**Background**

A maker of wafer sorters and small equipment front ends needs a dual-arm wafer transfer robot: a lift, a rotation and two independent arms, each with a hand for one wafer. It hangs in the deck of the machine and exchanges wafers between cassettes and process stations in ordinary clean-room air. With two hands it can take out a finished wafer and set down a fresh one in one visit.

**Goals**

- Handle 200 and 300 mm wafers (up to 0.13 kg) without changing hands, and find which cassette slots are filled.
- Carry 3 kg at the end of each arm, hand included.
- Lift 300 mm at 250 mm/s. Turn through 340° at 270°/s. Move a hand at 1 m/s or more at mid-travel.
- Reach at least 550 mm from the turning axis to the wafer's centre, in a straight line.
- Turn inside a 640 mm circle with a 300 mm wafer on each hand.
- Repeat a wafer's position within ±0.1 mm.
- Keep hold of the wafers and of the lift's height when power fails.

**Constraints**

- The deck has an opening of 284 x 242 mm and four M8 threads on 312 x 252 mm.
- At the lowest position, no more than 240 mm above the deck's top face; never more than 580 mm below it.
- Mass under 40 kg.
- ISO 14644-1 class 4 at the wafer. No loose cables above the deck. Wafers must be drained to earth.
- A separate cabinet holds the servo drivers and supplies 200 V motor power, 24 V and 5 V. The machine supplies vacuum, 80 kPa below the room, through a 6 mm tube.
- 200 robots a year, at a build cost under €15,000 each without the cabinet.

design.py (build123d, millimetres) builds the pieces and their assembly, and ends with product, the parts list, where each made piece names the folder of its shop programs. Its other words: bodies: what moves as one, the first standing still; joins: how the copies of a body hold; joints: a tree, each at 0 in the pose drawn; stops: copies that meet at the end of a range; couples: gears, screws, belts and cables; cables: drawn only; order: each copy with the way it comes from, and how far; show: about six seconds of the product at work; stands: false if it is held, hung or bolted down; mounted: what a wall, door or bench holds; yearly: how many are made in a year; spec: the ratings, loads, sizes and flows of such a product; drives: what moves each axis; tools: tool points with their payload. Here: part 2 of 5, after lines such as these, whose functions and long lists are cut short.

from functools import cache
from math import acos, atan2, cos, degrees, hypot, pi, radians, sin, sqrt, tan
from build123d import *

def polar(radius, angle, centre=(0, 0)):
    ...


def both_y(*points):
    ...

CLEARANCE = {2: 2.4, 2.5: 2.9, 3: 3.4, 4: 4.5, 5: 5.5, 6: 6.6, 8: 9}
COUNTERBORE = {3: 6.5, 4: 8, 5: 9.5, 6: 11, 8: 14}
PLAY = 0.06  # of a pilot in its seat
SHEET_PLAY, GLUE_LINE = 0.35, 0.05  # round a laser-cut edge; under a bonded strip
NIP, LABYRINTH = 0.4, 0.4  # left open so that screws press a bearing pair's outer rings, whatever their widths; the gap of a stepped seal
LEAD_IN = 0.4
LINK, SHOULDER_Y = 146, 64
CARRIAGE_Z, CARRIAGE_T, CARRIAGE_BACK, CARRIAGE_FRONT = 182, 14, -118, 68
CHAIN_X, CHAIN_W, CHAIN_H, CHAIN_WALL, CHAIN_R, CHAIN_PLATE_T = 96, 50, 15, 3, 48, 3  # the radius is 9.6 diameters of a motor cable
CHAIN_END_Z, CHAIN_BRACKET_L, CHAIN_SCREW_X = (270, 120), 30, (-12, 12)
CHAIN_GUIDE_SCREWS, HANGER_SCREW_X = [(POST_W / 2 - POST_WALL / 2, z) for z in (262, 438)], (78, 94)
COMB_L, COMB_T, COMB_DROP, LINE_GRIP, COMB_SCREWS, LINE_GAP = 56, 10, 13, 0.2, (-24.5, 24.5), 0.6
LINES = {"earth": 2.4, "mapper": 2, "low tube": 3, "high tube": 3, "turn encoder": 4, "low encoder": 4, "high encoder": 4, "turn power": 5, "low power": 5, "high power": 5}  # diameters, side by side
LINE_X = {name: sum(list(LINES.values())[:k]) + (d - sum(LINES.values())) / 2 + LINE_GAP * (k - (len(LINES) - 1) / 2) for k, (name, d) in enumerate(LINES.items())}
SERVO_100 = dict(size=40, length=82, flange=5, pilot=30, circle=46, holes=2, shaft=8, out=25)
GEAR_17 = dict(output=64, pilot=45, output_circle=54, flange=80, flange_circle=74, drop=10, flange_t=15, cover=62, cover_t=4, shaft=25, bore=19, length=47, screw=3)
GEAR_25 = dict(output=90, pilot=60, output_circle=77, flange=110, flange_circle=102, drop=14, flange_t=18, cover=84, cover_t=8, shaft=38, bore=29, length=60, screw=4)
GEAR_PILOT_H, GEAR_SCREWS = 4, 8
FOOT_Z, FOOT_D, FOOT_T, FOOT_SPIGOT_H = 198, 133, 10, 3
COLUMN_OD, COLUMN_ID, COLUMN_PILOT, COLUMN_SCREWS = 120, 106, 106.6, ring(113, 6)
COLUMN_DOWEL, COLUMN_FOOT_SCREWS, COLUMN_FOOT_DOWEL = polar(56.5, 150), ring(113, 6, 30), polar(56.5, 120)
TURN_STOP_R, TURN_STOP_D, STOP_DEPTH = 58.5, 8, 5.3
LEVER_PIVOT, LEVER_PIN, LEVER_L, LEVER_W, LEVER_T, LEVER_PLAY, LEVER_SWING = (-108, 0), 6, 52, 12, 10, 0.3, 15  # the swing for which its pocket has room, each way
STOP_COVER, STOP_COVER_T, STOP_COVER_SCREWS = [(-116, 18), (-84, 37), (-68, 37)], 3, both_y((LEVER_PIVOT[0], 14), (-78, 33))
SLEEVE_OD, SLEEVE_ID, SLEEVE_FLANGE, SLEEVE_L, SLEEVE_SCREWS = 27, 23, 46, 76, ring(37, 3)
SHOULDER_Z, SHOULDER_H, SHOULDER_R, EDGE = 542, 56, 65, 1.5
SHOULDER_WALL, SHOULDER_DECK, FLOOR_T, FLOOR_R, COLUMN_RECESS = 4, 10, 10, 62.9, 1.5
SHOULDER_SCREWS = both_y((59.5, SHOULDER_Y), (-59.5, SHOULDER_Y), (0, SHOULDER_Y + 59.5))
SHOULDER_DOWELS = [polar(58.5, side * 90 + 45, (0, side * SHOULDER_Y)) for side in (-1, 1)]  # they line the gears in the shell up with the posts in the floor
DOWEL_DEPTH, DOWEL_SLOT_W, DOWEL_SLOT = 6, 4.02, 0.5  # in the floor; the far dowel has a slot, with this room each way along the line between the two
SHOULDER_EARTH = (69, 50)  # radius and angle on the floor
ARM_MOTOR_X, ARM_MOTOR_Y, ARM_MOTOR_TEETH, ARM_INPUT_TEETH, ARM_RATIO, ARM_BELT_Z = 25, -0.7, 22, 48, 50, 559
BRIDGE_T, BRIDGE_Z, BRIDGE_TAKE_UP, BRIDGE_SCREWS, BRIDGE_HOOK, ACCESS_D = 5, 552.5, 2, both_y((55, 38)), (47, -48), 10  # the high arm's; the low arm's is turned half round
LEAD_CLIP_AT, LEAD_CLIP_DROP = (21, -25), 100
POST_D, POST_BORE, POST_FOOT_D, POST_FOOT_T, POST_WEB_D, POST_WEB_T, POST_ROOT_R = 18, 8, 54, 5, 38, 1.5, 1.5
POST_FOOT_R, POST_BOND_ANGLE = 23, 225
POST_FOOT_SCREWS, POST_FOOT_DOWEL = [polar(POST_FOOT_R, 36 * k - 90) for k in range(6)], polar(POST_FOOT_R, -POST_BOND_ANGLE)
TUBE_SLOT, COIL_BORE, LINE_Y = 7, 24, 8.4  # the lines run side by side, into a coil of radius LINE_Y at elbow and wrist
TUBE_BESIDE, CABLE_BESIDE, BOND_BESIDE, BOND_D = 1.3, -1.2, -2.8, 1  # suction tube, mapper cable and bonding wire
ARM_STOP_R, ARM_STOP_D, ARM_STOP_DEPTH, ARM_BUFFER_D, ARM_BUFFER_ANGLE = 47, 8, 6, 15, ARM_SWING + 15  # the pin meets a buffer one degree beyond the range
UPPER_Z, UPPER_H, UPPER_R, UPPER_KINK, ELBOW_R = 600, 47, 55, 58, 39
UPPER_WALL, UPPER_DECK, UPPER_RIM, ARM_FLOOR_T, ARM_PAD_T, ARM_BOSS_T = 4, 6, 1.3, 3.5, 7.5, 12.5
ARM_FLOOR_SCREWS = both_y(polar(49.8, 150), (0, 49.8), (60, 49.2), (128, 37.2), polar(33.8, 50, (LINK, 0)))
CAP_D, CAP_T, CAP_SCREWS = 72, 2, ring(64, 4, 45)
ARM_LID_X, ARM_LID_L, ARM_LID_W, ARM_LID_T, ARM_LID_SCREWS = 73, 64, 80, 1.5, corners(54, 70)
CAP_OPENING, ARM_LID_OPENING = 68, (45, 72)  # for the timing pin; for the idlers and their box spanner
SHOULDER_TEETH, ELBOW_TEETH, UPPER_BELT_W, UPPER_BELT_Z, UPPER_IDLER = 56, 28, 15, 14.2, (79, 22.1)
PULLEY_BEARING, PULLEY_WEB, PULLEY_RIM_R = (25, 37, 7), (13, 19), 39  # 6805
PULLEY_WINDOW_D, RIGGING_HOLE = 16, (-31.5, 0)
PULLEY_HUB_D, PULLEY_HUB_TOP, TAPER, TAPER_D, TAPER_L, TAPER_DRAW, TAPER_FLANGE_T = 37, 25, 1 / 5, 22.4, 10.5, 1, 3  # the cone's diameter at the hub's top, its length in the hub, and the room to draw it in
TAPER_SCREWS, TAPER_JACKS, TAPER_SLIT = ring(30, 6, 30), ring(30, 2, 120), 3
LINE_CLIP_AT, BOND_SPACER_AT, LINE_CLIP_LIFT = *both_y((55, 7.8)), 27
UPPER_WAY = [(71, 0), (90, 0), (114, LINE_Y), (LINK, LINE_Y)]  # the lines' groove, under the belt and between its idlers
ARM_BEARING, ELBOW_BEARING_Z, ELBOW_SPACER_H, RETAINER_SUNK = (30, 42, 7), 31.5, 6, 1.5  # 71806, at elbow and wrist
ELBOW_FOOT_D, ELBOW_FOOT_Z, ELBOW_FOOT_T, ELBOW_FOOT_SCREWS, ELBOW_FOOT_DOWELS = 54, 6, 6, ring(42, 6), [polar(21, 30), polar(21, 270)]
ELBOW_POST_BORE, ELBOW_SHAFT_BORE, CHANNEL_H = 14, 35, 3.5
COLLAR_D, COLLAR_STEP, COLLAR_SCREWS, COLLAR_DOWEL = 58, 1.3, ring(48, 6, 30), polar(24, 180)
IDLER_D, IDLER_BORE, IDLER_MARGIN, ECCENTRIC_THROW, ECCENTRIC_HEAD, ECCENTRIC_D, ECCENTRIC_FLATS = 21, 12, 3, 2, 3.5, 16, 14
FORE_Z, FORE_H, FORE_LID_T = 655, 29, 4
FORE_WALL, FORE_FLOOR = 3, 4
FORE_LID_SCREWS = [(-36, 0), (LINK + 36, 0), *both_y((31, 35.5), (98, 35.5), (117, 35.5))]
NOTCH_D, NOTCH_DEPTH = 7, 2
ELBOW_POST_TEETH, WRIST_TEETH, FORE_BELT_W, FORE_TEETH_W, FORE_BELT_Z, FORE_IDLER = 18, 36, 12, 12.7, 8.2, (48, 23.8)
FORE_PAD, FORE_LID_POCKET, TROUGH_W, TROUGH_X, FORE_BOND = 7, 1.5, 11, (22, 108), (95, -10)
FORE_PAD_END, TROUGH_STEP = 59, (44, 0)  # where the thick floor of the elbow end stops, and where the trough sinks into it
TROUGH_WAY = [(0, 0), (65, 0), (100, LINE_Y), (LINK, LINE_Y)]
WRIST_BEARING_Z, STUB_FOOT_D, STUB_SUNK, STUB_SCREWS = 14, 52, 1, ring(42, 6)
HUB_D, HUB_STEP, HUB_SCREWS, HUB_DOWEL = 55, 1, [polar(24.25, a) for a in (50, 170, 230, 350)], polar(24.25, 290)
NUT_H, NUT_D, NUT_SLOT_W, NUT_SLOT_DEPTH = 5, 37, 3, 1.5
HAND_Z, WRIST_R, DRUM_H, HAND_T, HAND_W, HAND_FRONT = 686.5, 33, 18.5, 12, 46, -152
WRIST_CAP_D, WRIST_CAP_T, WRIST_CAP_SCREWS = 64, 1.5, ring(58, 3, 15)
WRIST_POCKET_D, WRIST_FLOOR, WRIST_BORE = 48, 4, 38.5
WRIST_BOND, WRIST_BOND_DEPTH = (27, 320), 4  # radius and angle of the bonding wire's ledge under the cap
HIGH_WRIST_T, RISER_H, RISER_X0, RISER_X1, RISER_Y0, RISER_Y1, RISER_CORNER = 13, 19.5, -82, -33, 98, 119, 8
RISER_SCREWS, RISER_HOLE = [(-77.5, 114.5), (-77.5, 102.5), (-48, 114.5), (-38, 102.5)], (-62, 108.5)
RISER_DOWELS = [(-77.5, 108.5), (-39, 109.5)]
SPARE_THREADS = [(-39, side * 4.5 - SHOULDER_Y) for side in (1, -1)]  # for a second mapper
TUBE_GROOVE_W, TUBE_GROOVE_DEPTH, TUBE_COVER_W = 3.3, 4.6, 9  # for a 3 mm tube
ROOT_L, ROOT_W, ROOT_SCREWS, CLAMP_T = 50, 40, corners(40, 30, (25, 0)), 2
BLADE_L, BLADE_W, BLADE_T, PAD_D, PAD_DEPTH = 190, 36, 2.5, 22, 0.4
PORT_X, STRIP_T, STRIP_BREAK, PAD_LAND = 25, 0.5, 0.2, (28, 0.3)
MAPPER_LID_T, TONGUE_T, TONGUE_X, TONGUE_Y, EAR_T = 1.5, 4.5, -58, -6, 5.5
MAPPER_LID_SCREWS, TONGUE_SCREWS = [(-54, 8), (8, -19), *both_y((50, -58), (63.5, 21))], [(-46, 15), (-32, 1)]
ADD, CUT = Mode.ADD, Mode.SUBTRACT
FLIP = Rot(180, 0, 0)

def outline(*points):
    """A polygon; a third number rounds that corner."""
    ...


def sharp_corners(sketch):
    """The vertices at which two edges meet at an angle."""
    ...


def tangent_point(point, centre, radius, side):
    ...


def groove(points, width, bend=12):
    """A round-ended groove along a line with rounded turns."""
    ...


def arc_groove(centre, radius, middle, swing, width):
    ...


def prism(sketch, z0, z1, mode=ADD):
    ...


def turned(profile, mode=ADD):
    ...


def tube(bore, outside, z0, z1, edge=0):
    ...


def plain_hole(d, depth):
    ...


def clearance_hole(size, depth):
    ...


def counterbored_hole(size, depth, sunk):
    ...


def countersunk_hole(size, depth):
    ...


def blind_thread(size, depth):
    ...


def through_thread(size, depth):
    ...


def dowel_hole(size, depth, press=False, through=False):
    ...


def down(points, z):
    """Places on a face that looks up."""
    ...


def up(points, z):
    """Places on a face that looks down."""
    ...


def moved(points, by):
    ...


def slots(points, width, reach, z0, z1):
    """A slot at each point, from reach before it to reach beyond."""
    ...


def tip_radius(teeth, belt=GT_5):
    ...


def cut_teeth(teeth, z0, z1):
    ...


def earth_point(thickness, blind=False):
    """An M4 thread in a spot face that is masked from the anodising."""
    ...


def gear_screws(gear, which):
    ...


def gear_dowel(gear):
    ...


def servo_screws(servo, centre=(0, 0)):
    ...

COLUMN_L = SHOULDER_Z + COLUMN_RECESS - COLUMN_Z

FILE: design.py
@cache
def make_stop_cover():
    """It carries the upper end of the lever's pin."""
    with BuildPart() as part:
        prism(outline(*[(x, side * y, 3) for side in (1, -1) for x, y in STOP_COVER[::side]]), 0, STOP_COVER_T)
        with Locations(*down(STOP_COVER_SCREWS, STOP_COVER_T)):
            clearance_hole(3, STOP_COVER_T)
        with Locations((*LEVER_PIVOT, STOP_COVER_T)):
            dowel_hole(LEVER_PIN, STOP_COVER_T, through=True)
    return part.part


COMB_GROOVES = [(0, LINE_X[name], d - LINE_GRIP) for name, d in LINES.items()]


def across_comb(x):
    return [Pos(x, y, COMB_T / 2) * Rot(0, 90, 0) for y in COMB_SCREWS]


@cache
def make_cable_comb():
    """Two of them, face to face, grip the lines at each end of the chain."""
    with BuildPart() as part:
        Box(CHAIN_H / 2, COMB_L, COMB_T, align=(Align.MIN, Align.CENTER, Align.MIN))
        for x, y, d in COMB_GROOVES:
            with Locations((x, y, COMB_T)):
                plain_hole(d, COMB_T)
        with Locations(*across_comb(CHAIN_H / 2)):
            clearance_hole(3, CHAIN_H / 2)
    return part.part


def chain_screws(leg):
    return [(CHAIN_X + x, CHAIN_END_Z[leg] + CHAIN_BRACKET_L / 2) for x in CHAIN_SCREW_X]


def chain_plate(leg, *upper_corners):
    """A plate that holds one end of the chain and its combs; its y is the robot's z."""
    left, right, comb = CHAIN_X - COMB_L / 2, CHAIN_X + COMB_L / 2, CHAIN_END_Z[leg] - COMB_DROP
    prism(outline((right, comb - COMB_T / 2 - 2, 3), *upper_corners, (left, comb - COMB_T / 2 - 2, 3)), 0, CHAIN_PLATE_T)
    with Locations(*down([(CHAIN_X + x, comb) for x in COMB_SCREWS], CHAIN_PLATE_T)):
        through_thread(3, CHAIN_PLATE_T)
    with Locations(*down(chain_screws(leg), CHAIN_PLATE_T)):
        clearance_hole(3, CHAIN_PLATE_T)


@cache
def make_chain_guide():
    """It backs the chain's fixed leg over the whole stroke."""
    (x, low), (_, high), left, right = *CHAIN_GUIDE_SCREWS, CHAIN_X - COMB_L / 2, CHAIN_X + COMB_L / 2
    with BuildPart() as part:
        chain_plate(0, (right, high + 12, 3), (x - 6, high + 12, 3), (x - 6, high - 8, 3), (left, high - 20, 6), (left, low + 20, 6), (x - 6, low + 8, 3), (x - 6, low - 6, 3), (left - 8, low - 6, 3))
        with BuildSketch():
            with Locations((CHAIN_X, (low + high) / 2 + 20)):
                RectangleRounded(CHAIN_W - 16, 120, 6)
        extrude(amount=CHAIN_PLATE_T, mode=CUT)
        with Locations(*down(CHAIN_GUIDE_SCREWS, CHAIN_PLATE_T)):
            clearance_hole(4, CHAIN_PLATE_T)
    return part.part


@cache
def make_chain_hanger():
    top, left = CARRIAGE_Z + CARRIAGE_T, CHAIN_X - COMB_L / 2
    with BuildPart() as part:
        chain_plate(1, (CHAIN_X + COMB_L / 2, top, 3), (left + 3.5, top, 3), (left + 3.5, CARRIAGE_Z - 10, 6), (left, CARRIAGE_Z - 20, 6))
        with Locations(*down([(x, top - CARRIAGE_T / 2) for x in HANGER_SCREW_X], CHAIN_PLATE_T)):
            countersunk_hole(4, CHAIN_PLATE_T)
    return part.part


# ---------------------------------------------------------------- column

COLUMN_FOOT = [(SLEEVE_OD / 2, GEAR_PILOT_H + 0.5), (GEAR_25["pilot"] / 2 + PLAY / 2, GEAR_PILOT_H + 0.5), (GEAR_25["pilot"] / 2 + PLAY / 2, 0, LEAD_IN), (FOOT_D / 2, 0, LEAD_IN),
               (FOOT_D / 2, FOOT_T, LEAD_IN), ((COLUMN_PILOT - PLAY) / 2, FOOT_T), ((COLUMN_PILOT - PLAY) / 2, FOOT_T + FOOT_SPIGOT_H, LEAD_IN),
               (COLUMN_PILOT / 2 - 5, FOOT_T + FOOT_SPIGOT_H), (COLUMN_PILOT / 2 - 5, FOOT_T), (SLEEVE_OD / 2, FOOT_T, LEAD_IN)]
COLUMN = [(COLUMN_PILOT / 2, 0, LEAD_IN), (COLUMN_OD / 2, 0, LEAD_IN), (COLUMN_OD / 2, COLUMN_L, 0.6), (COLUMN_ID / 2, COLUMN_L, LEAD_IN), (COLUMN_ID / 2, 5), (COLUMN_PILOT / 2, 4)]
CABLE_SLEEVE = [(SLEEVE_ID / 2, -SLEEVE_L, 0.6), (SLEEVE_OD / 2 - 0.05, -SLEEVE_L, 0.6), (SLEEVE_OD / 2 - 0.05, 0), (SLEEVE_FLANGE / 2, 0), (SLEEVE_FLANGE / 2, 3, LEAD_IN), (SLEEVE_ID / 2, 3, 1)]
TURN_STOP_AT = (TURN_STOP_R, 0)


@cache
def make_column_foot():
    with BuildPart() as part:
        turned(COLUMN_FOOT)
        with Locations(*down(gear_screws(GEAR_25, "output"), FOOT_T)):
            clearance_hole(4, FOOT_T)
        with Locations(*up(COLUMN_FOOT_SCREWS, 0)):
            counterbored_hole(4, FOOT_T, 4.4)
        with Locations(*down(SLEEVE_SCREWS, FOOT_T)):
            through_thread(3, FOOT_T - GEAR_PILOT_H - 0.5)
        with Locations(*up([TURN_STOP_AT], 0)):
            dowel_hole(TURN_STOP_D, FOOT_T, press=True, through=True)
        with Locations(*up([gear_dowel(GEAR_25)], 0)):
            dowel_hole(4, FOOT_T, press=True, through=True)
        with Locations(*up([COLUMN_FOOT_DOWEL], 0)):
            dowel_hole(3, FOOT_T, through=True)
    return part.part


@cache
def make_column():
    with BuildPart() as part:
        turned(COLUMN)
        with Locations(*down(COLUMN_SCREWS, COLUMN_L), *up(COLUMN_FOOT_SCREWS, 0)):
            blind_thread(4, 12)
        with Locations(*down([COLUMN_DOWEL], COLUMN_L), *up([COLUMN_FOOT_DOWEL], 0)):
            dowel_hole(3, 6, press=True)
    return part.part


@cache
def make_cable_sleeve():
    with BuildPart() as part:
        turned(CABLE_SLEEVE)
        with Locations(*down(SLEEVE_SCREWS, 3)):
            clearance_hole(3, 3)
    return part.part


# ---------------------------------------------------------------- shoulder

LOBES = [Pos(0, side * SHOULDER_Y, 0) * Rot(0, 0, side * 90) for side in (-1, 1)]  # +x points away from the column
ARM_MOTORS_AT = [(side * ARM_MOTOR_X, side * ARM_MOTOR_Y) for side in (-1, 1)]
GEAR_SEAT = UPPER_Z - GEAR_17["drop"] - SHOULDER_Z
SHOULDER_POST_Z = SHOULDER_Z + FLOOR_T - POST_FOOT_T
TAPER_TOP = PULLEY_HUB_TOP + TAPER_DRAW + TAPER_FLANGE_T
SHOULDER_POST_L = UPPER_Z + TAPER_TOP - SHOULDER_POST_Z
ARM_BUFFERS = both_y(polar(ARM_STOP_R, ARM_BUFFER_ANGLE))


def both_bridges(*points):
    return [(side * x, side * y) for side in (-1, 1) for x, y in points]


@cache
def make_shoulder():
    ceiling, pad = SHOULDER_H - SHOULDER_DECK, BRIDGE_Z + BRIDGE_T - SHOULDER_Z
    with BuildPart() as part:
        with BuildSketch():
            SlotCenterToCenter(2 * SHOULDER_Y, 2 * SHOULDER_R, rotation=90)
        extrude(amount=SHOULDER_H)
        chamfer(part.edges().group_by(Axis.Z)[-1], EDGE)
        with BuildSketch():
            SlotCenterToCenter(2 * SHOULDER_Y, 2 * FLOOR_R + 0.2, rotation=90)
        extrude(amount=FLOOR_T, mode=CUT)
        for top, pads in ((pad, False), (ceiling, True)):
            with BuildSketch():
                SlotCenterToCenter(2 * SHOULDER_Y, 2 * (SHOULDER_R - SHOULDER_WALL), rotation=90)
                with Locations(*SHOULDER_SCREWS, *SHOULDER_DOWELS):
                    Circle(5.5, mode=CUT)
                if pads:
                    for x, y in both_bridges(*BRIDGE_SCREWS):
                        screw = min(SHOULDER_SCREWS, key=lambda p: hypot(p[0] - x, p[1] - y))
                        add(groove([(x, y), screw], 11), mode=CUT)
                        add(groove([(x, y), (2 * x, y)], 11), mode=CUT)
                        add(outline((x, y), (2 * x, y), (2 * x, screw[1]), screw), mode=CUT)
                offset(amount=-8.5)
                offset(amount=8.5)
            extrude(amount=top, mode=CUT)
        for side, lobe in zip((-1, 1), LOBES):
            with Locations(lobe * Pos(0, 0, ceiling) * FLIP):
                plain_hole(GEAR_17["flange"] + PLAY, GEAR_SEAT - ceiling)
                plain_hole(GEAR_17["output"] + 2, SHOULDER_DECK)
            with Locations(*[lobe * at for at in up(gear_screws(GEAR_17, "flange"), GEAR_SEAT)]):
                through_thread(3, SHOULDER_H - GEAR_SEAT)
            prism(arc_groove((0, side * SHOULDER_Y), ARM_STOP_R, side * 90, ARM_BUFFER_ANGLE, ARM_STOP_D + 1), SHOULDER_H - ARM_STOP_DEPTH, SHOULDER_H, CUT)
            with Locations(*[lobe * at for at in down(ARM_BUFFERS, SHOULDER_H)]):
                plain_hole(ARM_BUFFER_D + 2 * GLUE_LINE, ARM_STOP_DEPTH)
        with Locations(*down(SHOULDER_SCREWS, SHOULDER_H)):
            counterbored_hole(3, SHOULDER_H - FLOOR_T, 18)
        with Locations(*up(both_bridges(*BRIDGE_SCREWS), pad)):
            blind_thread(4, 9.5)
        with Locations(*up(SHOULDER_DOWELS, FLOOR_T)):
            dowel_hole(4, 7, press=True)
    return part.part


@cache
def make_shoulder_floor():
    with BuildPart() as part:
        with BuildSketch():
            SlotCenterToCenter(2 * SHOULDER_Y, 2 * FLOOR_R, rotation=90)
        extrude(amount=FLOOR_T)
        with BuildSketch() as opening:
            Circle(COLUMN_ID / 2 - 2)
            Rectangle(COLUMN_ID, 85, mode=Mode.INTERSECT)
            fillet(sharp_corners(opening), 10)
        extrude(amount=FLOOR_T, mode=CUT)
        with Locations(*up([(0, 0)], 0)):
            plain_hole(COLUMN_OD + PLAY, COLUMN_RECESS)
        with BuildSketch() as lightening:
            Circle(FLOOR_R - 9)
            Circle(POST_FOOT_D / 2 + 4, mode=CUT)
            Rectangle(2 * FLOOR_R, 8, mode=CUT)
            with Locations((-4, 0)):
                Rectangle(2 * FLOOR_R, 2 * FLOOR_R, align=(Align.MAX, Align.CENTER), mode=CUT)
            fillet(sharp_corners(lightening), 8.5)
        for lobe in LOBES:
            with Locations(lobe * Pos(0, 0, FLOOR_T)):
                plain_hole(POST_FOOT_D, POST_FOOT_T)
            prism(lobe * groove([(0, 0), (-30, 0)], TUBE_SLOT), FLOOR_T - POST_FOOT_T - 1, FLOOR_T, CUT)
            prism(lobe * lightening.sketch, FLOOR_T - 6.5, FLOOR_T, CUT)
            with Locations(*[lobe * at for at in up(POST_FOOT_SCREWS, 0)]):
                countersunk_hole(4, FLOOR_T - POST_FOOT_T)
            with Locations(*[lobe * at for at in up([POST_FOOT_DOWEL], 0)]):
                dowel_hole(4, FLOOR_T - POST_FOOT_T, through=True)
        with Locations(*down(both_bridges(*BRIDGE_SCREWS, BRIDGE_HOOK), FLOOR_T)):  # the motor belts are tightened through these, with the lift raised
            plain_hole(ACCESS_D, FLOOR_T)
        with Locations(*down(COLUMN_SCREWS, FLOOR_T)):
            countersunk_hole(4, FLOOR_T)
        with Locations(*down([COLUMN_DOWEL], FLOOR_T)):
            dowel_hole(3, FLOOR_T, through=True)
        with Locations(*down(SHOULDER_SCREWS, FLOOR_T)):
            through_thread(3, FLOOR_T)
        near, far = SHOULDER_DOWELS
        with Locations((*near, FLOOR_T)):
            dowel_hole(4, DOWEL_DEPTH)
        slots([far], DOWEL_SLOT_W, polar(DOWEL_SLOT, heading(SHOULDER_DOWELS)), FLOOR_T - DOWEL_DEPTH, FLOOR_T)
        with Locations((*polar(*SHOULDER_EARTH), FLOOR_T)):
            earth_point(FLOOR_T)
    return part.part


@cache
def make_motor_bridge():
    """Each motor has its own; it is pulled along its slots by a hook to tighten the belt."""
    (x, y), (hook_x, hook_y), at = BRIDGE_SCREWS[0], BRIDGE_HOOK, ARM_MOTORS_AT[1]
    inner, near, far = at[0] - SERVO_100["size"] / 2 - 2, LEAD_CLIP_AT[1] - 5, SERVO_100["size"] / 2 + 2
    with BuildPart() as part:
        prism(outline((inner, near, 3), (hook_x - 5, near, 6.5), (hook_x - 5, hook_y - 5, 4), (hook_x + 5, hook_y - 5, 4), (x + 5, -y - 7, 4), (x + 5, y + 8, 4), (x - 6, y + 8, 4), (x - 6, far, 6.5), (inner, far, 3)), 0, BRIDGE_T)
        with Locations((*at, BRIDGE_T)):
            plain_hole(SERVO_100["pilot"] + PLAY, BRIDGE_T)
        with Locations(*down(servo_screws(SERVO_100, at) + [LEAD_CLIP_AT], BRIDGE_T)):
            through_thread(4, BRIDGE_T)
        with Locations((*BRIDGE_HOOK, BRIDGE_T)):
            plain_hole(3.5, BRIDGE_T)
        slots(BRIDGE_SCREWS, CLEARANCE[4], (0, BRIDGE_TAKE_UP), 0, BRIDGE_T)
    return part.part


SHOULDER_POST = [(POST_BORE / 2, POST_FOOT_T - POST_WEB_T, 1.5), (POST_WEB_D / 2, POST_FOOT_T - POST_WEB_T), (POST_WEB_D / 2, 0, LEAD_IN), ((POST_FOOT_D - PLAY) / 2, 0, LEAD_IN), ((POST_FOOT_D - PLAY) / 2, POST_FOOT_T, LEAD_IN),
                 (POST_D / 2, POST_FOOT_T), (POST_D / 2, SHOULDER_POST_L, 0.6), (POST_BORE / 2, SHOULDER_POST_L, LEAD_IN)]


def tube_slot(reach, height, y=0):
    prism(groove([(0, y), (-reach, y)], TUBE_SLOT), 0, height, CUT)


@cache
def make_shoulder_post():
    """Its stem stands on a thin web, which is stiff in torsion but lets the head follow the pulley's bearing: 0.05 off centre takes under 100 N."""
    with BuildPart() as part:
        turned(SHOULDER_POST)
        fillet(part.edges().filter_by(GeomType.CIRCLE).sort_by_distance((POST_D / 2, 0, POST_FOOT_T))[0], POST_ROOT_R)
        tube_slot(POST_FOOT_D, POST_FOOT_T - POST_WEB_T)
        with Locations(*up(POST_FOOT_SCREWS, 0)):
            through_thread(4, POST_FOOT_T)
        with Locations(*up([POST_FOOT_DOWEL], 0)):
            dowel_hole(4, POST_FOOT_T, press=True, through=True)
        with Locations(*up([polar(POST_FOOT_R, POST_BOND_ANGLE)], 0)):
            through_thread(3, POST_FOOT_T)
    return part.part


def on_taper(depth):
    """The cone's (r, z) at a depth below the hub's top."""
    return (TAPER_D - TAPER * depth) / 2, PULLEY_HUB_TOP - depth


PULLEY_BEARING_Z, PULLEY_TOP, PULLEY_BORE_R = ARM_BOSS_T - PULLEY_BEARING[2], PULLEY_WEB[0] + 1 + UPPER_BELT_W, POST_D / 2 + 0.25
SHOULDER_PULLEY = [on_taper(0), on_taper(TAPER_L + TAPER_DRAW), (PULLEY_BORE_R, PULLEY_HUB_TOP - TAPER_L - TAPER_DRAW), (PULLEY_BORE_R, PULLEY_BEARING_Z, LEAD_IN), (PULLEY_BEARING[0] / 2, PULLEY_BEARING_Z, LEAD_IN),
                   (PULLEY_BEARING[0] / 2, ARM_BOSS_T), *[(PULLEY_BEARING[0] / 2 + 1.5, z) for z in (ARM_BOSS_T, PULLEY_WEB[0])], *[(tip_radius(SHOULDER_TEETH) + 2, PULLEY_WEB[0] + z) for z in (0, 1)],
                   (tip_radius(SHOULDER_TEETH), PULLEY_WEB[0] + 1), (tip_radius(SHOULDER_TEETH), PULLEY_TOP), (PULLEY_RIM_R, PULLEY_TOP, LEAD_IN), (PULLEY_RIM_R, PULLEY_HUB_TOP)]
TAPER_BUSH = [(POST_D / 2, PULLEY_HUB_TOP - TAPER_L, 0.3), on_taper(TAPER_L), on_taper(-TAPER_DRAW), (PULLEY_HUB_D / 2, TAPER_TOP - TAPER_FLANGE_T, 0.3), (PULLEY_HUB_D / 2, TAPER_TOP, 0.3), (POST_D / 2, TAPER_TOP, 0.3)]


@cache
def make_shoulder_pulley():
    """It stays in the arm, on a bearing of its own: the arm is screwed to its gear through the windows, and timed by a 4 mm pin through cap opening, pulley and floor with the elbow folded."""
    web = PULLEY_WEB[1] - PULLEY_WEB[0]
    with BuildPart() as part:
        turned(SHOULDER_PULLEY)
        turned(tube(PULLEY_HUB_D, 2 * PULLEY_RIM_R, PULLEY_WEB[1], PULLEY_HUB_TOP), CUT)
        cut_teeth(SHOULDER_TEETH, PULLEY_TOP - UPPER_BELT_W, PULLEY_TOP)
        with Locations(*down(gear_screws(GEAR_17, "output"), PULLEY_WEB[1])):
            plain_hole(PULLEY_WINDOW_D, web)
        with Locations(*down(TAPER_SCREWS, PULLEY_HUB_TOP)):
            blind_thread(3, 9.5)
        with Locations((*RIGGING_HOLE, PULLEY_WEB[1])):
            dowel_hole(4, web, through=True)
    return part.part


@cache
def make_taper_bush():
    """Six screws draw this slit cone into the pulley with 11 kN and so close it on the post, as drawn: it holds 56 N m without play. Two of them, moved to its threads, jack it out."""
    with BuildPart() as part:
        turned(TAPER_BUSH)
        Box(PULLEY_HUB_D, TAPER_SLIT, TAPER_TOP, align=(Align.MAX, Align.CENTER, Align.MIN), mode=CUT)
        with Locations(*down(TAPER_SCREWS, TAPER_TOP)):
            clearance_hole(3, TAPER_FLANGE_T)
        with Locations(*down(TAPER_JACKS, TAPER_TOP)):
            through_thread(3, TAPER_FLANGE_T)
    return part.part


# ---------------------------------------------------------------- upper arm and elbow

ELBOW = (LINK, 0)
ELBOW_TOP, COLLAR_TOP = ELBOW_BEARING_Z + 2 * ARM_BEARING[2] + ELBOW_SPACER_H, FORE_Z - UPPER_Z
COLLAR_STEP_Z = UPPER_H - UPPER_DECK / 2
WING_X0, WING_X1 = UPPER_KINK + 4, LINK - 2  # between these the floor shows in the arm's sides


def upper_outline(inset=0.0):
    x, y = tangent_point((UPPER_KINK, UPPER_R), ELBOW, ELBOW_R, -1)
    slope = atan2(UPPER_R - y, x - UPPER_KINK)
    kink, tip = (UPPER_KINK - inset * tan(slope / 2), UPPER_R - inset), polar(ELBOW_R - inset, 90 - degrees(slope), ELBOW)
    with BuildSketch() as sketch:
        with BuildLine():
            Polyline((0, -kink[1]), (kink[0], -kink[1]), (tip[0], -tip[1]))
            ThreePointArc((tip[0], -tip[1]), (LINK + ELBOW_R - inset, 0), tip)
            Polyline(tip, kink, (0, kink[1]))
            ThreePointArc((0, kink[1]), (-kink[1], 0), (0, -kink[1]))
        make_face()
    return sketch.sketch


def idler_screws(idler):
    """One idler on each run: turned alike they tighten the belt, turned unlike they set the next link's angle."""
    return both_y((idler[0] + ECCENTRIC_THROW, idler[1]))


@cache
def make_upper_arm():
    """A shell that is lowered over pulleys and belt; it stiffens the floor before the belt is tightened."""
    ceiling = UPPER_H - UPPER_DECK
    with BuildPart() as part:
        prism(upper_outline(), 0, UPPER_H)
        chamfer(part.edges().group_by(Axis.Z)[-1], EDGE)
        with BuildSketch():  # rebate for the floor
            add(upper_outline(UPPER_RIM))
            with Locations(((WING_X0 + WING_X1) / 2, 0)):
                Rectangle(WING_X1 - WING_X0 + 2, 3 * UPPER_R)
        extrude(amount=ARM_FLOOR_T, mode=CUT)
        with BuildSketch() as room:
            add(upper_outline(UPPER_WALL))
            with Locations(*ARM_FLOOR_SCREWS):
                Circle(3, mode=CUT)
            fillet(sharp_corners(room), 6.5)
        extrude(amount=ceiling, mode=CUT)
        with BuildSketch(Plane.XY.offset(ceiling)) as opening:  # under the cap
            Circle(CAP_OPENING / 2)
            with Locations(*CAP_SCREWS):
                Circle(3.2, mode=CUT)
            fillet(sharp_corners(opening), 3.5)
        extrude(amount=UPPER_DECK, mode=CUT)
        for size, radius, depth in (((ARM_LID_L + 2 * SHEET_PLAY, ARM_LID_W + 2 * SHEET_PLAY), 2.2, ARM_LID_T), (ARM_LID_OPENING, 7, UPPER_DECK)):
            with BuildSketch(Plane.XY.offset(UPPER_H)):
                with Locations((ARM_LID_X, 0)):
                    RectangleRounded(*size, radius)
            extrude(amount=-depth, mode=CUT)
        with Locations(*up([ELBOW], ceiling)):  # stepped gap seal round the collar
            plain_hole(COLLAR_D + 2 * LABYRINTH, UPPER_DECK)
            plain_hole(COLLAR_D + 2 * (COLLAR_STEP + LABYRINTH), COLLAR_STEP_Z - ceiling)
        with Locations(*down(CAP_SCREWS, UPPER_H)):
            through_thread(2.5, UPPER_DECK)
        with Locations(*down(moved(ARM_LID_SCREWS, (ARM_LID_X, 0)), UPPER_H - ARM_LID_T)):
            through_thread(2.5, UPPER_DECK - ARM_LID_T)
        with Locations(*up(ARM_FLOOR_SCREWS, ARM_FLOOR_T)):
            blind_thread(3, 7.5)
    return part.part

@cache
def make_arm_floor():
    with BuildPart() as part:
        with BuildSketch():
            add(upper_outline())
            with Locations(((WING_X0 + WING_X1) / 2, 0)):
                Rectangle(WING_X1 - WING_X0 - 2, 3 * UPPER_R, mode=Mode.INTERSECT)
            add(upper_outline(UPPER_RIM + 0.1))
            offset(amount=1.6, kind=Kind.INTERSECTION)
            offset(amount=-1.6)
        extrude(amount=ARM_FLOOR_T)
        with BuildSketch() as pads:  # for gear, stop pin, spacers and elbow post
            Circle(40)
            RectangleRounded(LINE_CLIP_AT[0] + 5, 2 * LINE_CLIP_AT[1] + 10, 5, align=(Align.MIN, Align.CENTER))
            fillet(sharp_corners(pads), 3.5)
            with Locations(ELBOW):
                Circle(ELBOW_FOOT_D / 2 + 3)
        extrude(amount=ARM_PAD_T)
        with BuildSketch():  # for the pulley's bearing and the idlers
            Circle(PULLEY_BEARING[1] / 2 + 4.5)
            with Locations(*idler_screws(UPPER_IDLER)):
                Circle(9.5)
        extrude(amount=ARM_BOSS_T)
        with Locations((0, 0, ARM_BOSS_T)):
            plain_hole(PULLEY_BEARING[1], PULLEY_BEARING[2])
            plain_hole(PULLEY_BEARING[1] - 3, ARM_BOSS_T)
        with Locations(FLIP):
            plain_hole(GEAR_17["pilot"] + PLAY, GEAR_PILOT_H + 0.3)
        with Locations((*ELBOW, ARM_PAD_T)):
            plain_hole(ELBOW_FOOT_D, ARM_PAD_T - ELBOW_FOOT_Z)
            plain_hole(COIL_BORE, ARM_PAD_T - ELBOW_FOOT_Z + CHANNEL_H)
        prism(groove(UPPER_WAY, TUBE_SLOT), ELBOW_FOOT_Z - CHANNEL_H, ARM_PAD_T, CUT)
        with Locations(*down(gear_screws(GEAR_17, "output"), ARM_PAD_T)):
            counterbored_hole(3, ARM_PAD_T, 3.3)
        with Locations(*down([gear_dowel(GEAR_17)], ARM_PAD_T)):
            dowel_hole(3, ARM_PAD_T, press=True, through=True)
        with Locations((*RIGGING_HOLE, ARM_PAD_T)):
            dowel_hole(4, 4.5)
        with Locations(*down(idler_screws(UPPER_IDLER), ARM_BOSS_T)):
            through_thread(4, ARM_BOSS_T)
        with Locations(*down([LINE_CLIP_AT, BOND_SPACER_AT], ARM_PAD_T)):
            through_thread(3, ARM_PAD_T)
        with Locations(*up(ARM_FLOOR_SCREWS, 0)):
            countersunk_hole(3, ARM_FLOOR_T)
        with Locations(*up(moved(ELBOW_FOOT_SCREWS, ELBOW), 0)):
            countersunk_hole(4, ELBOW_FOOT_Z)
        with Locations(*up(moved(ELBOW_FOOT_DOWELS, ELBOW), 0)):
            dowel_hole(3, ELBOW_FOOT_Z, through=True)
        with Locations(*up([(ARM_STOP_R, 0)], 0)):
            dowel_hole(ARM_STOP_D, ARM_PAD_T, press=True, through=True)
    return part.part


@cache
def make_shoulder_cap():
    with BuildPart() as part:
        with BuildSketch():
            Circle(CAP_D / 2)
            with Locations(*CAP_SCREWS):
                Circle(CLEARANCE[2.5] / 2, mode=CUT)
        extrude(amount=CAP_T)
    return part.part


@cache
def make_arm_lid():
    with BuildPart() as part:
        with BuildSketch():
            RectangleRounded(ARM_LID_L, ARM_LID_W, 2.2)
            with Locations(*ARM_LID_SCREWS):
                Circle(CLEARANCE[2.5] / 2, mode=CUT)
        extrude(amount=ARM_LID_T)
    return part.part


def thread_relief(d, z):
    """A relief 2 wide that ends at z, behind a fine thread."""
    return [(d / 2, z - 2), (d / 2 - 0.75, z - 2), (d / 2 - 0.75, z), (d / 2, z)]


# Elbow and wrist each run on a matched pair of angular contact bearings, back to back and preloaded as sold; a nut closes the inner rings, and a retainer under the next link the outer ones
JOURNAL_R, SEAT_R, INNER_SHOULDER_R, OUTER_SHOULDER_R = ARM_BEARING[0] / 2, ARM_BEARING[1] / 2, ARM_BEARING[0] / 2 + 1.7, WRIST_BORE / 2
ELBOW_TEETH_Z = (UPPER_BELT_Z + 0.2, UPPER_BELT_Z + 0.2 + UPPER_BELT_W)
ELBOW_SHAFT = [(ELBOW_SHAFT_BORE / 2, ELBOW_TEETH_Z[0], LEAD_IN), *[(tip_radius(ELBOW_TEETH), z) for z in ELBOW_TEETH_Z], (SEAT_R + 4, ELBOW_TEETH_Z[1], LEAD_IN), (SEAT_R + 4, UPPER_H - UPPER_DECK - 1),
               (COLLAR_D / 2 + COLLAR_STEP, UPPER_H - UPPER_DECK - 1, LEAD_IN), (COLLAR_D / 2 + COLLAR_STEP, COLLAR_STEP_Z - LABYRINTH), (COLLAR_D / 2, COLLAR_STEP_Z - LABYRINTH), (COLLAR_D / 2, COLLAR_TOP - NIP, LEAD_IN),
               (SEAT_R, COLLAR_TOP - NIP, LEAD_IN), (SEAT_R, ELBOW_BEARING_Z), (OUTER_SHOULDER_R, ELBOW_BEARING_Z), (OUTER_SHOULDER_R, ELBOW_BEARING_Z - 0.6), (ELBOW_SHAFT_BORE / 2, ELBOW_BEARING_Z - 0.6)]
ELBOW_SPACER = tube(2 * OUTER_SHOULDER_R, ARM_BEARING[1] - 0.1, 0, ELBOW_SPACER_H, 0.3)
ELBOW_SLEEVE = tube(ARM_BEARING[0] + 0.1, 2 * INNER_SHOULDER_R, 0, ELBOW_SPACER_H, 0.3)
BEARING_RETAINER = tube(2 * OUTER_SHOULDER_R, ARM_BEARING[1] - PLAY, 0, COLLAR_TOP + RETAINER_SUNK - ELBOW_TOP, 0.3)
ELBOW_THREAD, ELBOW_POST_TOP = (ELBOW_TOP + 1, ELBOW_TOP + NUT_H + 0.5), COLLAR_TOP + FORE_BELT_Z + FORE_TEETH_W
ELBOW_POST = [(COIL_BORE / 2, ELBOW_FOOT_Z, LEAD_IN), ((ELBOW_FOOT_D - PLAY) / 2, ELBOW_FOOT_Z, LEAD_IN), ((ELBOW_FOOT_D - PLAY) / 2, ELBOW_FOOT_Z + ELBOW_FOOT_T, LEAD_IN), (INNER_SHOULDER_R, ELBOW_FOOT_Z + ELBOW_FOOT_T),
              (INNER_SHOULDER_R, ELBOW_BEARING_Z), (JOURNAL_R, ELBOW_BEARING_Z), *thread_relief(ARM_BEARING[0], ELBOW_THREAD[0]), (JOURNAL_R, ELBOW_THREAD[1], 0.7), (JOURNAL_R - 1, ELBOW_THREAD[1]),
              (JOURNAL_R - 1, ELBOW_POST_TOP - FORE_TEETH_W), *[(tip_radius(ELBOW_POST_TEETH), z) for z in (ELBOW_POST_TOP - FORE_TEETH_W, ELBOW_POST_TOP)],
              (ELBOW_POST_BORE / 2, ELBOW_POST_TOP, LEAD_IN), (ELBOW_POST_BORE / 2, ELBOW_TOP + 1.5), (COIL_BORE / 2, ELBOW_TOP - 3.5)]


@cache
def make_elbow_shaft():
    """A toothed sleeve round the bearings, which carries the forearm."""
    with BuildPart() as part:
        turned(ELBOW_SHAFT)
        cut_teeth(ELBOW_TEETH, *ELBOW_TEETH_Z)
        with Locations(*down(COLLAR_SCREWS, COLLAR_TOP - NIP)):
            blind_thread(3, 7)
        with Locations(*down([COLLAR_DOWEL], COLLAR_TOP - NIP)):
            dowel_hole(3, 5, press=True)
    return part.part


def ring_nut(size, outside, bore):
    """The profile of a slim bearing nut with a 1 mm pitch; only its collar bears on the inner ring."""
    return [(size / 2 + 0.3, 0), (size / 2 + 1.7, 0), (size / 2 + 1.7, 0.6), (outside / 2, 0.6), (outside / 2, NUT_H, 0.3), (size / 2 + 0.3, NUT_H),
            (bore / 2, NUT_H - 0.3 - (size - bore) / 2), (bore / 2, 0.3 + (size - bore) / 2)]


def slotted_nut():
    turned(ring_nut(ARM_BEARING[0], NUT_D, ARM_BEARING[0]))
    with Locations((0, 0, NUT_H)), PolarLocations(0, 2, 0, 180):
        Box(2 * NUT_D, NUT_SLOT_W, 2 * NUT_SLOT_DEPTH, mode=CUT)


@cache
def make_elbow_nut():
    with BuildPart() as part:
        slotted_nut()
    return part.part


@cache
def make_elbow_spacer():
    with BuildPart() as part:
        turned(ELBOW_SPACER)
    return part.part


@cache
def make_elbow_sleeve():
    with BuildPart() as part:
        turned(ELBOW_SLEEVE)
    return part.part


@cache
def make_bearing_retainer():
    with BuildPart() as part:
        turned(BEARING_RETAINER)
    return part.part


@cache
def make_elbow_post():
    """The elbow's fixed axle; its head is the pulley that holds the hand's heading, and the lines are coiled in its bore."""
    with BuildPart() as part:
        turned(ELBOW_POST)
        cut_teeth(ELBOW_POST_TEETH, ELBOW_POST_TOP - FORE_TEETH_W, ELBOW_POST_TOP)
        with Locations(*up(ELBOW_FOOT_SCREWS, ELBOW_FOOT_Z)):
            through_thread(4, ELBOW_FOOT_T)
        with Locations(*up(ELBOW_FOOT_DOWELS, ELBOW_FOOT_Z)):
            dowel_hole(3, ELBOW_FOOT_T, press=True, through=True)
    return part.part


ECCENTRIC_STEM = FORE_BELT_W + IDLER_MARGIN - 0.3
ECCENTRIC = [(0, -ECCENTRIC_STEM), ((IDLER_BORE - PLAY) / 2, -ECCENTRIC_STEM, LEAD_IN), ((IDLER_BORE - PLAY) / 2, 0), (ECCENTRIC_D / 2, 0), (ECCENTRIC_D / 2, ECCENTRIC_HEAD, LEAD_IN), (0, ECCENTRIC_HEAD)]


@cache
def make_eccentric():
    """A box spanner turns its hexagon from above, and the screw's key passes through the spanner."""
    with BuildPart() as part:
        turned(ECCENTRIC)
        with BuildSketch():
            Circle(ECCENTRIC_D)
            RegularPolygon(ECCENTRIC_FLATS / 2, 6, major_radius=False, mode=CUT)
        extrude(amount=ECCENTRIC_HEAD, mode=CUT)
        with Locations((ECCENTRIC_THROW, 0, ECCENTRIC_HEAD)):
            countersunk_hole(4, ECCENTRIC_HEAD + ECCENTRIC_STEM)
    return part.part


# ---------------------------------------------------------------- forearm and wrist

FORE_TUB_H = FORE_H - FORE_LID_T
WRIST_TOP, HUB_STEP_Z = WRIST_BEARING_Z + 2 * ARM_BEARING[2], FORE_H - FORE_LID_T / 2
STUB_Z, HUB_TOP = FORE_FLOOR - STUB_SUNK, HAND_Z - FORE_Z
STUB_FOOT_T = FORE_BELT_Z - 0.5 - STUB_Z
STUB_THREAD = (WRIST_TOP + 1 - STUB_Z, WRIST_TOP + NUT_H + 0.5 - STUB_Z)


@cache
def make_forearm():
    with BuildSketch() as trough:  # keeps the lines from the belt
        add(groove(TROUGH_WAY, TROUGH_W))
        with Locations((TROUGH_X[0], 0)):
            Rectangle(TROUGH_X[1] - TROUGH_X[0], 2 * ELBOW_R, align=(Align.MIN, Align.CENTER), mode=Mode.INTERSECT)
    with BuildPart() as part:
        with BuildSketch():
            SlotCenterPoint((LINK / 2, 0), ELBOW, 2 * ELBOW_R)
        extrude(amount=FORE_TUB_H)
        for floor in (FORE_FLOOR, FORE_PAD):
            with BuildSketch(Plane.XY.offset(floor)) as room:
                SlotCenterPoint((LINK / 2, 0), ELBOW, 2 * (ELBOW_R - FORE_WALL))
                with Locations(*FORE_LID_SCREWS[:2]):  # the belt, 3.8 thick, goes down a gap of 4.5 between this boss and the wrist pulley
                    Circle(3, mode=CUT)
                with Locations(*FORE_LID_SCREWS[2:4]):
                    Circle(4, mode=CUT)
                for near, far in zip(FORE_LID_SCREWS[4:6], FORE_LID_SCREWS[6:]):
                    add(groove([near, far], 8), mode=CUT)
                if floor == FORE_FLOOR:  # a pad that carries the idlers and stays flat under the collar screws
                    Rectangle(2 * FORE_PAD_END, 2 * ELBOW_R, mode=CUT)
                else:  # and room for the idlers' throw
                    with Locations(*idler_screws(FORE_IDLER)):
                        Circle(IDLER_D / 2 + 1.3 + ECCENTRIC_THROW)
                fillet(sharp_corners(room), 5.5)
                if floor == FORE_FLOOR:  # round corners where the trough leaves the pad
                    add(trough.sketch, mode=CUT)
                    fillet(ShapeList(sharp_corners(room)).group_by(Axis.X)[0], 3.5)
            extrude(amount=FORE_TUB_H, mode=CUT)
        extrude(trough.sketch, amount=FORE_TUB_H)
        prism(groove(TROUGH_WAY, TUBE_SLOT), FORE_PAD, FORE_TUB_H, CUT)
        prism(groove([TROUGH_STEP, *TROUGH_WAY[1:]], TUBE_SLOT), STUB_Z, FORE_PAD, CUT)
        with Locations((*FORE_BOND, FORE_PAD)):  # a boss with a bare top for the bonding wire
            Cylinder(4, FORE_PAD, align=(Align.CENTER, Align.CENTER, Align.MAX))
            through_thread(3, FORE_PAD)
        with Locations(FLIP):
            plain_hole(WRIST_BORE, FORE_PAD)
            plain_hole(ARM_BEARING[1], RETAINER_SUNK)
        with Locations((*ELBOW, FORE_FLOOR)):
            plain_hole(STUB_FOOT_D, STUB_SUNK)
        with Locations(*down(COLLAR_SCREWS, FORE_PAD)):
            countersunk_hole(3, FORE_PAD)
        with Locations(*down([COLLAR_DOWEL], FORE_PAD)):
            dowel_hole(3, FORE_PAD, through=True)
        with Locations(*up(moved(STUB_SCREWS, ELBOW), 0)):
            countersunk_hole(3, STUB_Z)
        with Locations(*down(idler_screws(FORE_IDLER), FORE_PAD)):
            through_thread(4, FORE_PAD)
        with Locations(*down(FORE_LID_SCREWS, FORE_TUB_H)):
            blind_thread(3, 7)
    return part.part


@cache
def make_forearm_lid():
    with BuildPart() as part:
        with BuildSketch():
            SlotCenterPoint((LINK / 2, 0), ELBOW, 2 * ELBOW_R)
        extrude(amount=FORE_LID_T)
        chamfer(part.edges().group_by(Axis.Z)[-1], EDGE)
        with Locations(*up([ELBOW], 0)):  # stepped gap seal round the wrist pulley
            plain_hole(HUB_D + 2 * LABYRINTH, FORE_LID_T)
            plain_hole(HUB_D + 2 * (HUB_STEP + LABYRINTH), HUB_STEP_Z - FORE_TUB_H)
        with BuildSketch():  # room for the lines and the eccentrics
            add(groove([(0, 0), (FORE_IDLER[0] - 4, 0)], COIL_BORE))
            add(groove(idler_screws(FORE_IDLER), 21))
        extrude(amount=FORE_LID_POCKET, mode=CUT)
        for x, y in FORE_LID_SCREWS:
            outward = (x, 2 * y) if y else (x + (20 if x > 0 else -20), 0)
            prism(groove([(x, y), outward], NOTCH_D), FORE_LID_T - NOTCH_DEPTH, FORE_LID_T, CUT)
        with Locations(*down(FORE_LID_SCREWS, FORE_LID_T)):
            clearance_hole(3, FORE_LID_T)
    return part.part


WRIST_STUB = [(COIL_BORE / 2, 0, LEAD_IN), ((STUB_FOOT_D - PLAY) / 2, 0, LEAD_IN), ((STUB_FOOT_D - PLAY) / 2, STUB_FOOT_T, LEAD_IN), (INNER_SHOULDER_R, STUB_FOOT_T),
              (INNER_SHOULDER_R, WRIST_BEARING_Z - STUB_Z), (JOURNAL_R, WRIST_BEARING_Z - STUB_Z), *thread_relief(ARM_BEARING[0], STUB_THREAD[0]), (JOURNAL_R, STUB_THREAD[1], 0.7), (COIL_BORE / 2, STUB_THREAD[1], 1)]
WRIST_TEETH_Z = (FORE_BELT_Z, FORE_BELT_Z + FORE_TEETH_W)
WRIST_PULLEY = [(OUTER_SHOULDER_R, FORE_BELT_Z, 0.3), *[(tip_radius(WRIST_TEETH), z) for z in WRIST_TEETH_Z], *[(HUB_D / 2 + HUB_STEP, z) for z in (WRIST_TEETH_Z[1], HUB_STEP_Z - LABYRINTH)],
                (HUB_D / 2, HUB_STEP_Z - LABYRINTH), (HUB_D / 2, HUB_TOP - NIP, LEAD_IN), (SEAT_R, HUB_TOP - NIP, LEAD_IN), (SEAT_R, WRIST_BEARING_Z), (OUTER_SHOULDER_R, WRIST_BEARING_Z)]


@cache
def make_wrist_stub():
    with BuildPart() as part:
        turned(WRIST_STUB)
        tube_slot(STUB_FOOT_D, CHANNEL_H, LINE_Y)
        with Locations(*up(STUB_SCREWS, 0)):
            through_thread(3, STUB_FOOT_T)
    return part.part


@cache
def make_wrist_pulley():
    with BuildPart() as part:
        turned(WRIST_PULLEY)
        cut_teeth(WRIST_TEETH, *WRIST_TEETH_Z)
        with Locations(*down(HUB_SCREWS, HUB_TOP - NIP)):
            blind_thread(3, 8.5)
        with Locations(*down([HUB_DOWEL], HUB_TOP - NIP)):
            dowel_hole(3, 5, press=True)
    return part.part


@cache
def make_wrist_nut():
    with BuildPart() as part:
        slotted_nut()
    return part.part


# ---------------------------------------------------------------- hands

SPIGOT_R = (ARM_BEARING[1] - PLAY) / 2
WRIST_DRUM = [(WRIST_BORE / 2, RETAINER_SUNK), (SEAT_R, RETAINER_SUNK), (SEAT_R, 0, LEAD_IN), (WRIST_R, 0, LEAD_IN), (WRIST_R, DRUM_H), (SPIGOT_R, DRUM_H), (SPIGOT_R, DRUM_H + 1, 0.3), (WRIST_BORE / 2, DRUM_H + 1, 0.3)]
SEAT_DEPTH, RING_GROOVE = BLADE_T + CLAMP_T, 0.75
PAD_X = BLADE_W / 2 - BLADE_L
RISER = [(RISER_X1, RISER_Y0), (RISER_X1, RISER_Y1 - RISER_CORNER), (RISER_X1 - RISER_CORNER, RISER_Y1), (RISER_X0, RISER_Y1), (RISER_X0, RISER_Y0)]
RISER_HOLE_D = 12
# The lines' grooves leave the coils in the wrists at a tangent
TUBE_COIL_R, CABLE_COIL_R = LINE_Y + TUBE_BESIDE, LINE_Y + CABLE_BESIDE
LOW_TUBE_WAY = [polar(TUBE_COIL_R, 225), (-SHOULDER_Y - TUBE_COIL_R * sqrt(2), SHOULDER_Y), (HAND_FRONT + PORT_X, SHOULDER_Y)]
MAPPER_WAY = [tangent_point((0, WRIST_R + 5), (0, 0), CABLE_COIL_R, 1), (0, WRIST_R + 5), (0, SHOULDER_Y)]
WRIST_TUBE_WAY = [tangent_point(RISER_HOLE, (0, 0), TUBE_COIL_R, 1), RISER_HOLE]
HIGH_TUBE_WAY = [RISER_HOLE, (RISER_HOLE[0], -SHOULDER_Y), (HAND_FRONT + PORT_X, -SHOULDER_Y)]


def heading(way):
    return degrees(atan2(way[1][1] - way[0][1], way[1][0] - way[0][0]))


COVER_END = HAND_FRONT + PORT_X + 21
LOW_COVER_WAY = [polar(WRIST_R + 5, heading(LOW_TUBE_WAY), LOW_TUBE_WAY[0]), LOW_TUBE_WAY[1], (COVER_END, SHOULDER_Y)]
HIGH_COVER_WAY = [(RISER_HOLE[0], RISER_Y0 - 6), HIGH_TUBE_WAY[1], (COVER_END, -SHOULDER_Y)]
WRIST_COVER_WAY = [polar(reach, heading(WRIST_TUBE_WAY), start) for reach, start in zip((HUB_D / 2 + 5, -13), WRIST_TUBE_WAY)]


def strip_recess(way, width):
    prism(groove(way, width + 2 * SHEET_PLAY), 0, STRIP_T + GLUE_LINE, CUT)


def tube_cover(part, way):
    """Bonded under a groove, so that the tube can be drawn through but cannot hang down onto a wafer."""
    prism(groove(way, TUBE_COVER_W), 0, STRIP_T)
    chamfer(part.edges().group_by(Axis.Z)[0], STRIP_BREAK)


@cache
def make_low_tube_cover():
    with BuildPart() as part:
        tube_cover(part, LOW_COVER_WAY)
    return part.part


@cache
def make_high_tube_cover():
    with BuildPart() as part:
        tube_cover(part, HIGH_COVER_WAY)
    return part.part


@cache
def make_wrist_tube_cover():
    with BuildPart() as part:
        tube_cover(part, WRIST_COVER_WAY)
    return part.part


@cache
def make_wrist_drum():
    with BuildPart() as part:
        turned(WRIST_DRUM)
        with Locations(*down(HUB_SCREWS, DRUM_H)):
            clearance_hole(3, DRUM_H)
        with Locations(*down([HUB_DOWEL], DRUM_H)):
            dowel_hole(3, DRUM_H, through=True)
    return part.part


def wrist_pocket(thickness):
    """The room under the wrist cap, with the pilot and the holes into the wrist pulley."""
    with BuildSketch() as room:
        Circle(WRIST_POCKET_D / 2)
        with Locations(*HUB_SCREWS, HUB_DOWEL):
            Circle(COUNTERBORE[3] / 2)
    prism(room.sketch, WRIST_FLOOR, thickness, CUT)
    prism(groove([(0, 0), polar(*WRIST_BOND)], COUNTERBORE[3]), thickness - WRIST_BOND_DEPTH, thickness, CUT)
    with Locations((*polar(*WRIST_BOND), thickness - WRIST_BOND_DEPTH)):
        blind_thread(3, 5.5)
    with Locations(FLIP):
        plain_hole(WRIST_BORE, thickness)
        plain_hole(ARM_BEARING[1], RETAINER_SUNK)
    with Locations(*down(HUB_SCREWS, WRIST_FLOOR)):
        clearance_hole(3, WRIST_FLOOR)
    with Locations(*down([HUB_DOWEL], WRIST_FLOOR)):
        dowel_hole(3, WRIST_FLOOR, through=True)
    with Locations(*down(WRIST_CAP_SCREWS, thickness)):
        blind_thread(2.5, 5.5)


def blade_seat(y, way):
    """The blade's recess with its O-ring groove and port, and the suction tube's groove beneath. The recess is masked from the anodising, so that the blade drains into the hand."""
    seat, root = HAND_T - SEAT_DEPTH, (HAND_FRONT, y)
    with BuildSketch() as recess:
        with Locations((HAND_FRONT + ROOT_L / 2, y)):
            Rectangle(ROOT_L + 0.2, ROOT_W + 0.2)
        with Locations(*moved(both_y((ROOT_L - 1, ROOT_W / 2 - 1)), root)):
            Circle(2.2)
    prism(recess.sketch, seat, HAND_T, CUT)
    with BuildSketch() as gland:  # for a 6 x 1 O-ring
        with Locations(way[-1]):
            Circle(4.7)
            Circle(3, mode=CUT)
    prism(gland.sketch, seat - RING_GROOVE, seat, CUT)
    prism(groove(way, TUBE_GROOVE_W), 0, TUBE_GROOVE_DEPTH, CUT)
    prism(groove([way[-1], (way[-1][0] + 6, y)], 17), 0, TUBE_GROOVE_DEPTH, CUT)
    with Locations((*way[-1], seat)):
        through_thread(3, seat)
    with Locations(*down(moved(ROOT_SCREWS, root), seat)):
        through_thread(2.5, seat)


@cache
def make_low_hand():
    near, far, offset = SHOULDER_Y - HAND_W / 2, SHOULDER_Y + HAND_W / 2, WRIST_R * sqrt(2)
    with BuildPart() as part:
        with BuildSketch():
            Circle(WRIST_R)
            add(outline((HAND_FRONT, near), (-offset - near, near, 5), polar(WRIST_R, 225), polar(WRIST_R, 45), (offset - far, far), (HAND_FRONT, far)))
        extrude(amount=HAND_T)
        tongue = outline((TONGUE_X - 0.1, SHOULDER_Y + TONGUE_Y - 0.1, 2.2), (20, SHOULDER_Y + TONGUE_Y - 0.1), (20, far + 5), (TONGUE_X - 0.1, far + 5))
        prism(tongue, HAND_T - MAPPER_LID_T - TONGUE_T, HAND_T, CUT)
        wrist_pocket(HAND_T)
        blade_seat(SHOULDER_Y, LOW_TUBE_WAY)
        strip_recess(LOW_COVER_WAY, TUBE_COVER_W)
        prism(groove(MAPPER_WAY, TUBE_GROOVE_W), 0, TUBE_GROOVE_DEPTH, CUT)  # for the mapper's cable
        with Locations(*down(moved(TONGUE_SCREWS, (0, SHOULDER_Y)), HAND_T)):
            through_thread(3, HAND_T)
    return part.part


@cache
def make_high_wrist():
    with BuildPart() as part:
        with BuildSketch():
            Circle(WRIST_R)
            add(outline(tangent_point(RISER[-1], (0, 0), WRIST_R, 1), tangent_point(RISER[1], (0, 0), WRIST_R, -1), *RISER[1:]))
        extrude(amount=HIGH_WRIST_T)
        wrist_pocket(HIGH_WRIST_T)
        prism(groove(WRIST_TUBE_WAY, TUBE_GROOVE_W), 0, TUBE_GROOVE_DEPTH + 2, CUT)
        strip_recess(WRIST_COVER_WAY, TUBE_COVER_W)
        with Locations((*RISER_HOLE, HIGH_WRIST_T)):
            plain_hole(RISER_HOLE_D, HIGH_WRIST_T)
        with Locations(*down(RISER_SCREWS, HIGH_WRIST_T)):
            blind_thread(3, 8)
        with Locations(*down(RISER_DOWELS, HIGH_WRIST_T)):
            dowel_hole(4, 6, press=True)
    return part.part


@cache
def make_riser():
    with BuildPart() as part:
        prism(outline(*RISER), 0, RISER_H)
        with Locations((*RISER_HOLE, RISER_H)):
            plain_hole(RISER_HOLE_D, RISER_H)
        with Locations(*down(RISER_SCREWS, RISER_H)):
            clearance_hole(3, RISER_H)
        with Locations(*down(RISER_DOWELS, RISER_H)):
            dowel_hole(4, RISER_H, through=True)
    return part.part


@cache
def make_high_hand():
    near, far = -SHOULDER_Y - HAND_W / 2, -SHOULDER_Y + HAND_W / 2
    with BuildPart() as part:
        prism(outline((HAND_FRONT, near), (RISER_X1, near, 4), *RISER[1:4], (RISER_X0, far, 9), (HAND_FRONT, far)), 0, HAND_T)
        blade_seat(-SHOULDER_Y, HIGH_TUBE_WAY)
        strip_recess(HIGH_COVER_WAY, TUBE_COVER_W)
        with Locations(*up([RISER_HOLE], 0)):
            plain_hole(RISER_HOLE_D, TUBE_GROOVE_DEPTH)
        with BuildSketch():  # opening for a second mapper's cable
            with Locations((RISER_X1, -SHOULDER_Y - 3)):
                RectangleRounded(36, 22, 4)
        extrude(amount=HAND_T - 3, mode=CUT)
        with Locations(*down(RISER_SCREWS, HAND_T)):
            counterbored_hole(3, HAND_T, 3.3)
        with Locations(*up(RISER_DOWELS, 0)):
            dowel_hole(4, 5.5)
        with Locations(*down(SPARE_THREADS, HAND_T)):
            through_thread(2.5, 3)
    return part.part


@cache
def make_wrist_cap():
    with BuildPart() as part:
        with BuildSketch():
            Circle(WRIST_CAP_D / 2)
            with Locations(*WRIST_CAP_SCREWS):
                Circle(CLEARANCE[2.5] / 2, mode=CUT)
        extrude(amount=WRIST_CAP_T)
    return part.part


@cache
def make_blade():
    """Bought as a fired and ground ceramic: a 300 mm wafer bends it 0.15 at the pad."""
    with BuildPart() as part:
        with BuildSketch():
            add(outline(*[(x, side * y, *r) for side in (1, -1) for x, y, *r in ((PAD_X, BLADE_W / 2), (0.5, BLADE_W / 2, 4), (4, ROOT_W / 2), (ROOT_L, ROOT_W / 2))[::side]]))
            with Locations((PAD_X, 0)):
                Circle(BLADE_W / 2)
        extrude(amount=BLADE_T)
        with Locations((PAD_X, 0, BLADE_T)):  # the land that alone touches the wafer
            Cylinder(PAD_LAND[0] / 2, PAD_LAND[1], align=(Align.CENTER, Align.CENTER, Align.MIN))
        prism(groove([(PAD_X, 0), (PORT_X, 0)], 4.4), (BLADE_T - 0.7) / 2, (BLADE_T + 0.7) / 2, CUT)  # closed suction channel
        with Locations((PAD_X, 0, BLADE_T + PAD_LAND[1])):
            plain_hole(PAD_D, PAD_DEPTH)
            plain_hole(2.2, BLADE_T / 2 + PAD_LAND[1])
        with Locations(*up([(PORT_X, 0)], 0)):
            plain_hole(3, BLADE_T / 2)
        with Locations(*down(ROOT_SCREWS, BLADE_T)):
            clearance_hole(2.5, BLADE_T)
    return part.part
